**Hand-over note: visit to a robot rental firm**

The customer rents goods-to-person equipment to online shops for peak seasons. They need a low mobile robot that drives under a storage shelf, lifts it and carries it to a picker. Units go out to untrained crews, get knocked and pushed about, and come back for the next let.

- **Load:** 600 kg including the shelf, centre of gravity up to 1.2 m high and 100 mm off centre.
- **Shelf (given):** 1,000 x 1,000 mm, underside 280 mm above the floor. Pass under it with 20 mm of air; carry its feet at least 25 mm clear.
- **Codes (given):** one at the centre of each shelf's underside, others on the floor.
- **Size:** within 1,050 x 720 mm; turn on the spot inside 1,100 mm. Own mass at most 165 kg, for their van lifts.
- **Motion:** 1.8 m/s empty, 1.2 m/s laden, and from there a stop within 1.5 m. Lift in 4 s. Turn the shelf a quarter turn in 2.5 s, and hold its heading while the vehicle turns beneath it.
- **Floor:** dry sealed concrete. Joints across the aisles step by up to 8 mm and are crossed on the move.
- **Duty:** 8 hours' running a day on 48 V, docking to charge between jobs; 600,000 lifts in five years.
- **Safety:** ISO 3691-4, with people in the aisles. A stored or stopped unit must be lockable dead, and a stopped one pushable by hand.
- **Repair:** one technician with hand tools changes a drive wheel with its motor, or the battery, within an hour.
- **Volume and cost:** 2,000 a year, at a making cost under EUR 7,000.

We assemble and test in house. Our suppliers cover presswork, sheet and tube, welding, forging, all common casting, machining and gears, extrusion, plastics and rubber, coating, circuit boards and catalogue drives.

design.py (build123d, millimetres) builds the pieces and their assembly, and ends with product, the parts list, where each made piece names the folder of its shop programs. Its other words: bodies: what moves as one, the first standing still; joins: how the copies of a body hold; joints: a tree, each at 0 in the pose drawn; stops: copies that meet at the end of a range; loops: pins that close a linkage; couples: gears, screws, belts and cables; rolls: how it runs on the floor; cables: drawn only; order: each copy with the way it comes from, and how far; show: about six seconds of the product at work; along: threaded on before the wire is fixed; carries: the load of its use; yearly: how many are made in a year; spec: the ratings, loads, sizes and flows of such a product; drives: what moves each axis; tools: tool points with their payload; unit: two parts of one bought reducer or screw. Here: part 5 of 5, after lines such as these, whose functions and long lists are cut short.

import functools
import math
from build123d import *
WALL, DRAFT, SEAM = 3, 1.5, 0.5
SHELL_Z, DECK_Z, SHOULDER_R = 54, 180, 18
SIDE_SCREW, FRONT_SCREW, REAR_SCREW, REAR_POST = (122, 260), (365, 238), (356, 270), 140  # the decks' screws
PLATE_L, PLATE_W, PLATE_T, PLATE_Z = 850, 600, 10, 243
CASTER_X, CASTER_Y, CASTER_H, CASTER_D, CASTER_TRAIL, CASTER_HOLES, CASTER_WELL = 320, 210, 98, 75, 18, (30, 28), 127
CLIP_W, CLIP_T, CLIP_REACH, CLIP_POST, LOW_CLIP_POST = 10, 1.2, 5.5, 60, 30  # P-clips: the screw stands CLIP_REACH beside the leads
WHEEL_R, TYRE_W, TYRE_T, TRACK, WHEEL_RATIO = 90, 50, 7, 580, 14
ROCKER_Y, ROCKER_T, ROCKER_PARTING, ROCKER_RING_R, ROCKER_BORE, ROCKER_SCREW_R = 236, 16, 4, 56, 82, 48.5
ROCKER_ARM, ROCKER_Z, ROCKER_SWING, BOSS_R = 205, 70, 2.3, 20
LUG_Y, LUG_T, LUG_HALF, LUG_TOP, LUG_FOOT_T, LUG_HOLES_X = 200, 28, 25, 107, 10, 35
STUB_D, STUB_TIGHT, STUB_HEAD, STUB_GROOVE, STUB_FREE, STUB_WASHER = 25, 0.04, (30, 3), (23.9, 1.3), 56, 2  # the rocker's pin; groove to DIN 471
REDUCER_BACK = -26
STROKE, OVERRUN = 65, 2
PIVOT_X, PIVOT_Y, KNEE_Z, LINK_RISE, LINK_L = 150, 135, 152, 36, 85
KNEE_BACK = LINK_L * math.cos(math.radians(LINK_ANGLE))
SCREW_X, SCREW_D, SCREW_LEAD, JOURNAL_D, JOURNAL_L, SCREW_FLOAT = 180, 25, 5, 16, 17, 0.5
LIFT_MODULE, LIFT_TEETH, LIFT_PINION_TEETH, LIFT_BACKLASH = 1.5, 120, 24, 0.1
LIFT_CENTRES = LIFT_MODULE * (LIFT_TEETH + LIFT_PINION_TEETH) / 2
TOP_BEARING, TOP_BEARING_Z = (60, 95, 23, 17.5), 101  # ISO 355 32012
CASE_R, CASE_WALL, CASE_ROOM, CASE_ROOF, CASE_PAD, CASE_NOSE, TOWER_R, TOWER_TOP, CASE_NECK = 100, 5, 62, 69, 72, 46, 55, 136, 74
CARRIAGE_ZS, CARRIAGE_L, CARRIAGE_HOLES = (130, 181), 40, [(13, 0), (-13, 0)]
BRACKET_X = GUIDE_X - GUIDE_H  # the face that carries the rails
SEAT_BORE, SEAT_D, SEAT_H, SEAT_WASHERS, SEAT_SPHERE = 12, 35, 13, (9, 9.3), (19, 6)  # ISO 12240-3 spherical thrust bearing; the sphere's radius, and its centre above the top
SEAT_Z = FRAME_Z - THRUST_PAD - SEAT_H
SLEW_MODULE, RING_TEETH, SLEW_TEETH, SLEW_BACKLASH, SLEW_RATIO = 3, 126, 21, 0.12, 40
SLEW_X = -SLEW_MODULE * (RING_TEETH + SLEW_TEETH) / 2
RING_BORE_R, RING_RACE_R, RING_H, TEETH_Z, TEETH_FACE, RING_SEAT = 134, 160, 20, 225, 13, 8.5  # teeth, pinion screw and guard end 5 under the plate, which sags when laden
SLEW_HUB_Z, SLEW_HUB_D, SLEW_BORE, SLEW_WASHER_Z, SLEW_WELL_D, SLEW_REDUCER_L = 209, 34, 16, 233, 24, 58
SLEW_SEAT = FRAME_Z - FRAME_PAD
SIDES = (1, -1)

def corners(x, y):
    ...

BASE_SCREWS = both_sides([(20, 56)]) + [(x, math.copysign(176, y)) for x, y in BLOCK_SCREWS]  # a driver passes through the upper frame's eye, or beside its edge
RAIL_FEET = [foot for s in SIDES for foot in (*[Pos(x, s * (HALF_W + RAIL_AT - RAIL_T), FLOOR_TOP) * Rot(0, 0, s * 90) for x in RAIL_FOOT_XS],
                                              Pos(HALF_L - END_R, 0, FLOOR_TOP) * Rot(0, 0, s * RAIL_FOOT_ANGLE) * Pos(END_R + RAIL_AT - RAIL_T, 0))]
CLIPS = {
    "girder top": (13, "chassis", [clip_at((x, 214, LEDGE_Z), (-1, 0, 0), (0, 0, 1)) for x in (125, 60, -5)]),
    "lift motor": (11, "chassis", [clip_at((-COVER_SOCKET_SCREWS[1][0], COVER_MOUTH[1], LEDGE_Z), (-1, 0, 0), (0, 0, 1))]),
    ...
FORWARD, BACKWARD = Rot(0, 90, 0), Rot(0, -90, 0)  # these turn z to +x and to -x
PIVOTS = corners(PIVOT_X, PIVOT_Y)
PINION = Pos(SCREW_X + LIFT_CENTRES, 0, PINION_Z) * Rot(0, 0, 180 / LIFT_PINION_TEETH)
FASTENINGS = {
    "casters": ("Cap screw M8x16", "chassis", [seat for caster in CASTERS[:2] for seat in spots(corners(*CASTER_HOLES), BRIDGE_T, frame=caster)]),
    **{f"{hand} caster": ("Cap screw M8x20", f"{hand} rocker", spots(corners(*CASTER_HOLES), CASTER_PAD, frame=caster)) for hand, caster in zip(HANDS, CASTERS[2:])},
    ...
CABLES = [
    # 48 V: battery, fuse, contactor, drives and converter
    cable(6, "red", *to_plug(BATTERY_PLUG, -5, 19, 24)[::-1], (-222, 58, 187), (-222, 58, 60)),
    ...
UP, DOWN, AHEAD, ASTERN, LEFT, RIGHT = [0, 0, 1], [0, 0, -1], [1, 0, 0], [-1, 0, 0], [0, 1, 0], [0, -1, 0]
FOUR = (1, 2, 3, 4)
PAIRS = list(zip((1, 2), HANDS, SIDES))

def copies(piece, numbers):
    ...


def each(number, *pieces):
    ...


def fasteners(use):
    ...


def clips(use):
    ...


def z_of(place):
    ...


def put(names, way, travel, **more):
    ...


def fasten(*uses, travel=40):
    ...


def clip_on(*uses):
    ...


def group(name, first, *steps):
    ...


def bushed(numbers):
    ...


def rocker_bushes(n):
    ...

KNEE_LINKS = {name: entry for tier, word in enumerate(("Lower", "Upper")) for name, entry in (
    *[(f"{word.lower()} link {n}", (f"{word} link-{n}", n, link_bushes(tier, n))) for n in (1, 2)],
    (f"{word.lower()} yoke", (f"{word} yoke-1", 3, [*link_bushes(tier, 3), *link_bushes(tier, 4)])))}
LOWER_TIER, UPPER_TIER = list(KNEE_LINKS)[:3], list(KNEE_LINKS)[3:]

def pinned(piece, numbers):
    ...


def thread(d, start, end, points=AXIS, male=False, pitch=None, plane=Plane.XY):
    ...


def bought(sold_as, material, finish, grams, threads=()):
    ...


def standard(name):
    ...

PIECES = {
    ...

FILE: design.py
    "Antenna nut": bought("hex lock nut M12x1, 15 across flats, 2.5 high", "brass", "nickel", 1.8, thread(12, 0, 2.5, pitch=1)),
    "Set screw": {"bought": "ISO4026 M4x6"},
    "Tapping screw": {"bought": "TAPPING 4.2x13"},
    **{name: standard(name) for name, _, _ in FASTENINGS.values() if name.startswith(("Cap", "Button", "Sunk", "Dowel"))},
    **{f"Standoff M{d}x{length}": bought(f"male-female hexagon standoff M{d} x {length} + {stud}, brass", "brass", "brass", round(0.02 * d * d * length, 1),
                                         thread(d, 0, -stud, male=True) + thread(d, length, length - min(2.5 * d, length - 2))) for d, length, stud in ((3, 8, 6), (3, 30, 6), (4, 25, 6), (4, 30, 8), (4, CLIP_POST, 6), (5, 70, 7), (5, REAR_POST, 6))},
}

BODIES = {
    "chassis": ["Floor-1"],
    **{f"{hand} rocker": [f"{hand.title()} rocker-1", *each(n, "Servo 750", "Wheel reducer"), f"Caster plate-{n + 2}", *rocker_bushes(n)] for n, hand, _ in PAIRS},
    **{f"{hand} wheel": each(n, "Wheel reducer output", "Wheel hub", "Tyre", "Wheel disc", "Wheel reflector") for n, hand, _ in PAIRS},
    **{f"{hand} rotor": each(n, "Servo 750 rotor", "Wheel reducer input") for n, hand, _ in PAIRS},
    **{f"caster fork {n}": [f"Caster fork-{n}"] for n in FOUR},
    **{f"caster wheel {n}": [f"Caster wheel-{n}"] for n in range(1, 9)},
    "lift": each(1, "Lifting bracket", "Thrust arm", "Thrust bearing cup", "Keeper screw", "Ball screw", "Stop collar", "Spring pin") + copies("Guide rail", (1, 2)),
    "upper frame": each(1, "Upper frame", "Thrust bearing ball", "Servo 400", "Slew reducer", "Slewing ring inner", "Ring guard", "Centre cover", "Top window", "Lead hanger")
    + copies("Long pin", range(5, 9)) + copies("Pin circlip", range(9, 13)) + ["Sensor-3"],
    "hollow shaft": each(1, "Hollow shaft", "Top bearing cone", "Low bearing cone", "Locking ring", "Lift gear", "Gear key", "Gear circlip", "Ball nut"),
    "lift rotor": ["Servo 750 rotor-3", *each(1, "Lift pinion", "Motor key", "Set screw")],
    **{name: [piece, *copies("Bush", bushes)] for name, (piece, _, bushes) in KNEE_LINKS.items()},
    "middle frame": ["Middle frame-1", *copies("Long pin", FOUR), *copies("Pin circlip", range(5, 9))],
    "slew rotor": each(1, "Servo 400 rotor", "Slew reducer input"),
    "slew pinion": each(1, "Slew reducer output", "Slew pinion", "Slew key", "Pinion washer"),
    "plate": ["Plate-1", "Slewing ring outer-1", *copies("Pad", FOUR)],
}
for use, (_, body, _) in FASTENINGS.items():
    BODIES[body] += fasteners(use)
for use, (_, body, _) in CLIPS.items():
    BODIES[body] += clips(use)


def hinge(name, on, at, axis, **more):
    return {"name": name, "type": "hinge", "on": on, "moves": name, "at": list(at), "axis": axis, **more}


def knee(n):
    return [PIVOTS[n - 1][0] - KNEE_BACK, PIVOTS[n - 1][1], KNEE_Z]


def caster(n):
    return put(each(n, "Caster plate", "Caster fork") + copies("Caster wheel", (2 * n - 1, 2 * n)), DOWN, 110)


def rocker_lug(n, hand, s):
    return [group(f"{hand} lug", [f"Rocker lug-{n}"], put([f"Rocker pin-{n}"], [0, -s, 0], 95)), put([f"@{hand} lug"], UP, 20, path=[[0, 0, 20], [0, 130 * s, 0]])]


def wheel_unit(n, hand, s):
    out, inward = [0, s, 0], [0, -s, 0]
    return [
        group(f"{hand} unit", [f"{hand.title()} rocker-1"], *[put([bush], way, 20) for bush, way in zip(rocker_bushes(n), (inward, out))],
              put(each(n, "Wheel reducer", "Wheel reducer input", "Wheel reducer output"), inward, 110), *fasten(f"{hand} reducer"),
              put(each(n, "Servo 750", "Servo 750 rotor"), inward, 60), *fasten(f"{hand} motor")),
        put([f"@{hand} unit"], out, 240), put([f"Rocker washer-{n}"], out, 40), put([f"Rocker circlip-{n}"], out, 5),
        caster(n + 2), *fasten(f"{hand} caster"),
        group(f"{hand} tread", [f"Wheel hub-{n}"], {"put": [f"Tyre-{n}"], "in_place": "poured"}),
        put([f"@{hand} tread"], out, 60), *fasten(f"{hand} hub"),
        group(f"{hand} cap", [f"Wheel disc-{n}"], put([f"Wheel reflector-{n}"], inward, 30)),
        put([f"@{hand} cap"], out, 30), *fasten(f"{hand} disc"),
    ]


def rail_feet(n):
    return copies("Rail foot", range((n - 1) * len(RAIL_FEET) + 1, n * len(RAIL_FEET) + 1))


def bumper(n):
    return [group(f"edge {n}", [f"Bumper-{n}"], put([f"Switch strip-{n}"], DOWN, 30)),
            group(f"bumper {n}", [f"Bumper rail-{n}"], put(rail_feet(n), UP, 30), put([f"@edge {n}"], UP, 40)), put([f"@bumper {n}"], UP, 220)]


def end_cover(name, n, out, inward, buttons, inset):
    return [
        group(f"{name} panel", [f"{name.title()} panel-1"], put(each(n, "Stop button", "Stop button head"), out, 60), put(copies("Push button", buttons), out, 60),
              put(copies("Button nut", [n, *[2 + k for k in buttons]]), inward, 50), put(inset, out, 30)),
        group(f"{name} cover", [f"{name.title()} shell-1"], put([f"@{name} panel"], DOWN, 130), *fasten(f"{name} panel")),
    ]


ORDER = [
    {"put": ["Floor-1"]}, put(copies("Girder", (1, 2)), UP, 50), put(copies("Caster bridge", (1, 2)), UP, 160),
    put(["Cable duct-1", *copies("Grommet", (1, 3))], LEFT, 130), put(["Cable duct-2", *copies("Grommet", (2, 4))], RIGHT, 130),
    caster(1), caster(2), *fasten("casters"), put(copies("Buffer", (1, 2)), UP, 30), put(copies("Buffer", (3, 4)), DOWN, 30), *fasten("buffers", "top buffers", "floor dowels"),
    put(each(1, "Fuse holder", "Contactor", "Speaker"), UP, 160), put(["Edge plug-1"], LEFT, 60), *fasten("switchgear", "speaker", "edge plug", "clip posts", travel=150),
    *clip_on("home, fixed", "rear edge", "sensor leads", "camera leads", "girder top", "lift motor"),
    group("camera well", ["Camera well-1"], put(["Floor window-1"], UP, 10), put(["Lens hood-1"], UP, 10)), put(["@camera well"], UP, 160),
    group("lift motor", each(3, "Servo 750", "Servo 750 rotor"), put(["Motor key-1"], z_of(PINION * FORWARD), 50), put(["Lift pinion-1"], DOWN, 40), put(["Set screw-1"], z_of(PINION * BACKWARD), 40)),
    group("bracket", ["Lifting bracket-1"], put(copies("Guide rail", (1, 2)), AHEAD, 30), *fasten("rails"), put(copies("Guide carriage", (1, 2)), UP, 110), put(copies("Guide carriage", (3, 4)), UP, 60),
          put(["Thrust arm-1"], AHEAD, 40), *fasten("arm"), put(["Thrust bearing cup-1"], UP, 20)),
    group("screw", each(1, "Ball nut", "Ball screw"), put(["Stop collar-1"], DOWN, 20), *fasten("collar")),
    group("module", ["Lift case-1"],
          put(each(1, "Top bearing cup", "Top bearing cone"), UP, 100), put(["Top seal-1"], UP, 70), put(["Hollow shaft-1"], UP, 160),
          put(each(1, "Low bearing cup", "Low bearing cone"), DOWN, 60), put(["Locking ring-1"], DOWN, 40), put(["Low seal-1"], DOWN, 40),
          put(["Gear key-1"], AHEAD, 10, path=[[10, 0, 0], [0, 0, -30]]), put(["Lift gear-1"], DOWN, 30), put(["Gear circlip-1"], DOWN, 10),
          put(["@screw"], UP, 160), *fasten("ball nut"),
          put(["@bracket"], UP, 160), *fasten("carriages"), put(["Spring pin-1"], AHEAD, 60), put(["@lift motor"], UP, 60), *fasten("lift motor")),
    group("cameras", ["Camera bridge-1"], *[step for n, way, name in ((1, UP, "upper"), (2, DOWN, "lower"))
                                            for step in (put([f"Camera-{n}"], way, 70), *fasten(f"{name} camera"), put([f"Ring light-{n}"], way, 40), *fasten(f"{name} light"))]),
    group("sensors", ["Sensor post-1"], put(copies("Sensor", (1, 2)), ASTERN, 50)),
    *[group(name, [piece], *bushed(bushes)) for name, (piece, _, bushes) in KNEE_LINKS.items()],
    group("upper frame", ["Upper frame-1"], put(each(1, "Slew reducer", "Slew reducer input", "Slew reducer output"), DOWN, 70), *fasten("slew reducer"),
          put(each(1, "Servo 400", "Servo 400 rotor"), DOWN, 40), *fasten("slew motor", "ring dowels", "thrust dowel"), put(["Thrust bearing ball-1"], DOWN, 20), put(["Sensor-3"], DOWN, 60),
          put(["Lead hanger-1"], RIGHT, 60), *fasten("hanger"), *clip_on("hanger", "home, moving")),
    group("lift", ["Lift base-1"], *fasten("case dowels", "block dowels", "low clip post"), *clip_on("crossing", "plate motor"), put(["@module"], UP, 30), put(copies("Pivot block", FOUR), UP, 30), *fasten("case", "blocks"),
          put(["@cameras"], UP, 30), put(["@sensors"], UP, 180), *fasten("on base"),
          *[put([f"@{name}"], UP, 120) for name in LOWER_TIER], *pinned("Short pin", FOUR), put(["Middle frame-1"], UP, 80),
          *[put([f"@{name}"], UP, 80) for name in UPPER_TIER], *pinned("Long pin", FOUR), put(["@upper frame"], UP, 180), *pinned("Long pin", range(5, 9)), put(["Keeper screw-1"], UP, 40)),
    put(["@lift"], UP, 160),
    *[put([name], UP, 30, path=[[0, 0, 30], [0, math.copysign(3, y), 0], [0, 0, 200]]) for name, (_, y) in zip(fasteners("base"), BASE_SCREWS)],
    put(["Cross strut-1"], LEFT, 520), *[step for pair in PAIRS for step in rocker_lug(*pair)], *fasten("lugs", "left strut", "right strut", travel=160),
    *[step for pair in PAIRS for step in wheel_unit(*pair)],
    *[step for (n, _, s), unit in zip(PAIRS, each(1, "Safety controller", "Computer"))
      for step in (put([f"Servo drive-{n}"], [0, s, 0], 140), put([unit], [0, s, 0], 40, path=[[0, 40 * s, 0], [0, 0, 170]]))],
    *fasten("safety", "computer", "left drive", "right drive", travel=130),
    put(each(1, "Laser scanner", "Converter", "Cover socket"), UP, 180), *fasten("scanner", "converter", "cover socket", travel=150),
    put(["Board tray-1"], UP, 200), *fasten("tray", "board posts", travel=150), *fasten("lens posts", "front posts", "rear posts"),
    put(["Ring guard-1"], UP, 30), *fasten("guard", "cover posts"), put(["Slew key-1"], ASTERN, 8, path=[[-8, 0, 0], [0, 0, 30]]),
    put(["Slew pinion-1"], UP, 40), put(["Pinion washer-1"], UP, 20), *fasten("slew pinion"), put(each(1, "Slewing ring inner", "Slewing ring outer"), UP, 40), *fasten("ring"),
    group("centre cover", ["Centre cover-1"], put(["Top window-1"], DOWN, 10)), put(["@centre cover"], UP, 20), *fasten("cover"),
    *bumper(1), *bumper(2), *fasten("bumpers"),
    *[step for n, hand, _ in PAIRS for step in (group(f"{hand} light", [f"{hand.title()} lens-1"], put([f"LED tape-{n}"], UP, 20)), put([f"@{hand} light"], UP, 180))], *fasten("lenses"),
    *end_cover("front", 1, AHEAD, ASTERN, (1, 2), ["Display-1"]), put(["@front cover"], UP, 210),
    *[put([f"Wheel arch-{n}"], UP, 7, path=[[0, 0, 7], [0, 70 * s, 0]]) for n, _, s in PAIRS], *fasten("arches"),
    # What is serviced goes in last: the board lies under the front deck, the battery behind the rear cover. Both decks slide out from under the lowered plate.
    put(["Control board-1"], UP, 120), *fasten("board", travel=80), put(each(1, "Battery", "Isolator knob"), UP, 32, path=[[0, 0, 32], [-230, 0, 0]]), *fasten("battery", travel=150),
    *end_cover("rear", 2, ASTERN, AHEAD, (3, 4), ["Charge block-1", *copies("Charge contact", (1, 2))]), put(["@rear cover"], ASTERN, 420), *fasten("side posts"),
    put(["Cover plug-1"], ASTERN, 20, path=[[-20, 0, 0], [0, 0, 60]]), put(["Battery plug-1"], AHEAD, 20, path=[[20, 0, 0], [0, 70, 0], [0, 0, 70]]),
    group("front deck", ["Front deck-1"], put(["Antenna-1"], UP, 50), put(["Antenna nut-1"], DOWN, 20)),
    put(["@front deck"], AHEAD, 130, turn={"at": [0, 0, DECK_Z - WALL], "axis": RIGHT, "angle": 1.9}, path=[[130, 0, 0], [0, 0, 80]]),
    put(["Rear deck-1"], UP, 3.5, path=[[0, 0, 3.5], [-130, 0, 0], [0, 0, 80]]), *fasten("deck sides", "front deck", "deck nose", "rear deck"),
    put(["Plate-1"], UP, 20), *fasten("plate"), put(copies("Pad", FOUR), UP, 10),
]

product = {
    "name": "Shelf-lifting warehouse robot, 600 kg",
    "yearly": 2000,
    "pieces": PIECES,
    "bodies": BODIES,
    "joins": [
        *[[name, "Floor-1", "weld"] for name in copies("Girder", (1, 2)) + copies("Caster bridge", (1, 2))],  # MAG fillet welds
        *[[foot, f"Bumper rail-{n}", "weld"] for n in (1, 2) for foot in rail_feet(n)],
        *[[*each(n, "Caster bridge", "Girder"), "weld"] for n in (1, 2)],
        *[[f"Bush-{k}", piece, "press"] for piece, _, bushes in KNEE_LINKS.values() for k in bushes],
        *[join for n, hand, _ in PAIRS for join in (
            *[[bush, f"{hand.title()} rocker-1", "press"] for bush in rocker_bushes(n)], [f"Rocker pin-{n}", f"Rocker lug-{n}", "press"],
            [f"Wheel reducer input-{n}", f"Servo 750 rotor-{n}", "clamp"],
            [f"Tyre-{n}", f"Wheel hub-{n}", "overmould"],
            [f"Wheel reflector-{n}", f"Wheel disc-{n}", "weld"],  # ultrasonic
            [f"Cable duct-{n}", f"Girder-{n}", "glue"], [f"Switch strip-{n}", f"Bumper-{n}", "glue"], [f"Bumper-{n}", f"Bumper rail-{n}", "glue"], [f"LED tape-{n}", f"{hand.title()} lens-1", "glue"])],
        *[[name, "Lift case-1", "press"] for name in each(1, "Top bearing cup", "Low bearing cup", "Top seal", "Low seal")],
        *[[name, "Hollow shaft-1", "press"] for name in each(1, "Top bearing cone", "Low bearing cone")],
        *[[name, host, "press"] for use, host in (("floor dowels", "Floor-1"), ("case dowels", "Lift base-1"), ("block dowels", "Lift base-1"), ("ring dowels", "Upper frame-1"), ("thrust dowel", "Upper frame-1"))
          for name in fasteners(use)],
        ["Spring pin-1", "Thrust arm-1", "press"], ["Thrust bearing cup-1", "Thrust arm-1", "press"], ["Thrust bearing ball-1", *fasteners("thrust dowel"), "press"],
        ["Slew reducer input-1", "Servo 400 rotor-1", "clamp"],
        *[[name, "Plate-1", "glue"] for name in copies("Pad", FOUR)], ["Top window-1", "Centre cover-1", "glue"],
        ["Camera well-1", "Floor-1", "glue"], ["Floor window-1", "Camera well-1", "glue"], ["Lens hood-1", "Floor window-1", "glue"],
        ["Display-1", "Front panel-1", "snap"], ["Charge block-1", "Rear panel-1", "snap"],
        ["Cover plug-1", "Cover socket-1", "snap"], ["Battery plug-1", "Battery-1", "snap"],
    ],
    "joints": [
        *[joint for _, hand, s in PAIRS for joint in (
            hinge(f"{hand} rocker", "chassis", (-ROCKER_ARM, s * (LUG_Y + LUG_T + STUB_FREE / 2), ROCKER_Z), RIGHT, range=[-ROCKER_SWING, ROCKER_SWING]),
            hinge(f"{hand} wheel", f"{hand} rocker", (0, s * (ROCKER_Y + 32), WHEEL_R), LEFT),
            hinge(f"{hand} rotor", f"{hand} rocker", (0, s * (ROCKER_Y + REDUCER_BACK), WHEEL_R), LEFT))],
        *[hinge(f"caster fork {n}", on, (x, y, CASTER_H - 18), UP) for n, (x, y), on in zip(FOUR, corners(CASTER_X, CASTER_Y), ("chassis", "chassis", "left rocker", "right rocker"))],
        *[hinge(f"caster wheel {2 * n - (s > 0)}", f"caster fork {n}", (x - CASTER_TRAIL, y + s * 17, CASTER_D / 2), LEFT) for n, (x, y) in enumerate(corners(CASTER_X, CASTER_Y), 1) for s in SIDES],
        {"name": "lift", "type": "slide", "on": "chassis", "moves": "lift", "at": [BRACKET_X + 7, 0, sum(CARRIAGE_ZS) / 2], "axis": UP, "range": [0, STROKE]},
        hinge("hollow shaft", "chassis", (SCREW_X, 0, TOP_BEARING_Z), UP),
        hinge("lift rotor", "chassis", (SCREW_X + LIFT_CENTRES, 0, CASE_PAD), UP),
        {"name": "upper frame", "type": "ball", "on": "lift", "moves": "upper frame", "at": [SCREW_X, 0, SEAT_Z + SEAT_H + SEAT_SPHERE[1]], "axis": UP},  # the links keep it level
        *[hinge(name, "chassis", (*PIVOTS[KNEE_LINKS[name][1] - 1], KNEE_Z - LINK_RISE), LEFT) for name in LOWER_TIER],
        hinge("middle frame", "lower link 1", knee(1), LEFT),
        *[hinge(name, "upper frame", (*PIVOTS[KNEE_LINKS[name][1] - 1], KNEE_Z + LINK_RISE), LEFT) for name in UPPER_TIER],
        hinge("plate", "upper frame", (0, 0, TEETH_Z), UP),
        hinge("slew pinion", "upper frame", (SLEW_X, 0, SLEW_SEAT), UP),
        hinge("slew rotor", "upper frame", (SLEW_X, 0, SLEW_SEAT - SLEW_REDUCER_L), UP),
    ],
    "loops": [{"between": [name, "middle frame"], "at": knee(KNEE_LINKS[name][1]), "axis": LEFT} for name in UPPER_TIER + LOWER_TIER[1:]],
    "stops": [
        *[{"joint": f"{hand} rocker", "at": way * ROCKER_SWING, "between": [f"{hand.title()} rocker-1", f"Buffer-{n + skip}"]} for n, hand, _ in PAIRS for way, skip in ((-1, 0), (1, 2))],
        {"joint": "lift", "at": -OVERRUN, "between": ["Thrust arm-1", "Ball nut-1"]},
        {"joint": "lift", "at": STROKE + OVERRUN, "between": ["Stop collar-1", "Ball nut-1"]},
    ],
    "couples": [
        *[{"follows": f"{hand} rotor", "drive": f"{hand} wheel", "ratio": WHEEL_RATIO, "between": each(n, "Wheel reducer input", "Wheel reducer output"), "unit": True} for n, hand, _ in PAIRS],
        {"follows": "hollow shaft", "drive": "lift", "ratio": -360 / SCREW_LEAD, "between": ["Ball nut-1", "Ball screw-1"], "unit": True},
        {"follows": "lift rotor", "drive": "hollow shaft", "ratio": -LIFT_TEETH / LIFT_PINION_TEETH, "between": ["Lift pinion-1", "Lift gear-1"]},
        {"follows": "slew pinion", "drive": "plate", "ratio": -RING_TEETH / SLEW_TEETH, "between": ["Slew pinion-1", "Slewing ring outer-1"]},
        {"follows": "slew rotor", "drive": "slew pinion", "ratio": SLEW_RATIO, "between": ["Slew reducer input-1", "Slew reducer output-1"], "unit": True},
    ],
    "rolls": {"along": AHEAD, "wheels": [*[[f"{hand} wheel", f"Tyre-{n}"] for n, hand, _ in PAIRS], *[[f"caster wheel {n}", f"Caster wheel-{n}"] for n in range(1, 9)]]},
    # Wheels: 2.4 N m x 14 x 0.95. Through its bogie each tyre carries 240 N empty and 880 N laden; laden it passes 48 N m at friction 0.6. Laden ramps are 0.5 m/s2.
    # It travels ahead only, behind its scanner; astern it creeps to the dock, and the safety controller stops it above 0.1 m/s.
    # Lift: 2.4 N m x 5 on a 5 mm lead gives 13 kN. Plate: held to what its reducer bears, times 6.
    "drives": [
        *[{"joint": f"{hand} wheel", "by": each(n, "Servo 750", "Servo 750 rotor"), "rated": 32, "peak": 70, "speed": 1280, "brake": True} for n, hand, _ in PAIRS],
        {"joint": "lift", "by": each(3, "Servo 750", "Servo 750 rotor"), "rated": 10000, "peak": 16000, "speed": 20, "brake": True},
        {"joint": "plate", "by": each(1, "Servo 400", "Servo 400 rotor"), "rated": 150, "peak": 240, "speed": 75, "brake": True},
    ],
    "tools": [{"on": "Plate-1", "at": [0, 0, PLATE_Z + PLATE_T], "payload_kg": 600}],
    "carries": [{"on": copies("Pad", FOUR), "newtons": 5900}],
    # Rails
    #   48 V, 60 A peak: battery plug, 80 A fuse, contactor, both twin drives; 10 mm2 red and black leads. The isolator in the rear panel cuts every rail at the cells.
    #   48 V, 20 A: charge block, cover plug and socket, battery; dead until docked.
    #   48 V, 4 A: the battery plug's fused auxiliary poles to the converter, two cores.
    #   24 V, 6 A: converter to the safety controller (7 W; brakes 42 W, contactor 3 W, scanner 4 W) and on to the control board (computer 30 W; display, lights, sensors, speaker 12 W).
    #   5 V, 1 A: made on the board. 48 V PoE, 2 x 6 W: made in the computer for the cameras, each of which feeds its ring light with 24 V.
    #   Main switch: one contact wakes the battery, which closes its output switch; the other tells the board to shut down and send the battery to sleep.
    # Loads
    #   Left wheel and lift motors: left drive. Right wheel and plate motors: right drive. Each has an orange cable (phases, earth, brake) and a green one (encoder).
    #   Safety controller, yellow cables: both stop buttons (two channels each), both bumper strips, the scanner's output pair, both lift sensors and the reset button are its inputs.
    #     Green cables loop each wheel's sin/cos tracks through its drive to it: speed and direction. The lift counts as down only while both sensors see the bracket.
    #     From these it selects the scanner's field, by three pairs in the scanner's cable (length ahead of the bumper or shelf x width, in m), and stops the robot above the highest speed:
    #       lift down:   to 0.3 m/s 0.2 x 0.7, which passes between a shelf's legs; to 1.2 m/s 0.8 x 0.9; to 2 m/s 1.7 x 0.9
    #       lift raised: to 0.3 m/s 0.25 x 1.1; to 1 m/s 0.9 x 1.1; to 1.5 m/s 1.7 x 1.1; wheels opposed, at 0.3 m/s at most: 0.15 beyond the spin circle
    #       Every field ends where the slot does, 70 degrees to either side; beside and behind that the bumpers guard.
    #     Its tested outputs work the contactor, whose mirror contact it reads, and each drive's two torque-off channels and brake supplies, in a cable that holds no other supply.
    #     The board only reads its state over CAN and cannot override it.
    #   Brake release: while the rear button is held with a stop button latched, the safety controller feeds the two wheel brakes alone, and the robot can be pushed.
    #   Home sensor, start button, main switch, speaker, display, LED tapes, battery data and each drive's CAN bus: a socket each on the board. Grey cables.
    #   Cameras (PoE ports) and scanner: Ethernet to the computer, blue. Antenna: coaxial lead to the computer.
    "cables": CABLES,
    "order": ORDER,
    "show": [
        {"light": True, "seconds": 0.3}, {"move": {"roll": 450}, "seconds": 1.4}, {"move": {"lift": STROKE}, "seconds": 1.5}, {"move": {"plate": 180}, "seconds": 2.4},
        {"move": {"roll": 0}, "seconds": 1.4}, {"move": {"lift": 0}, "seconds": 1.5},
    ],
    "spec": {"size": [950, 650, 255], "grams": 130000, "volts": 48, "run_hours": 8},
}
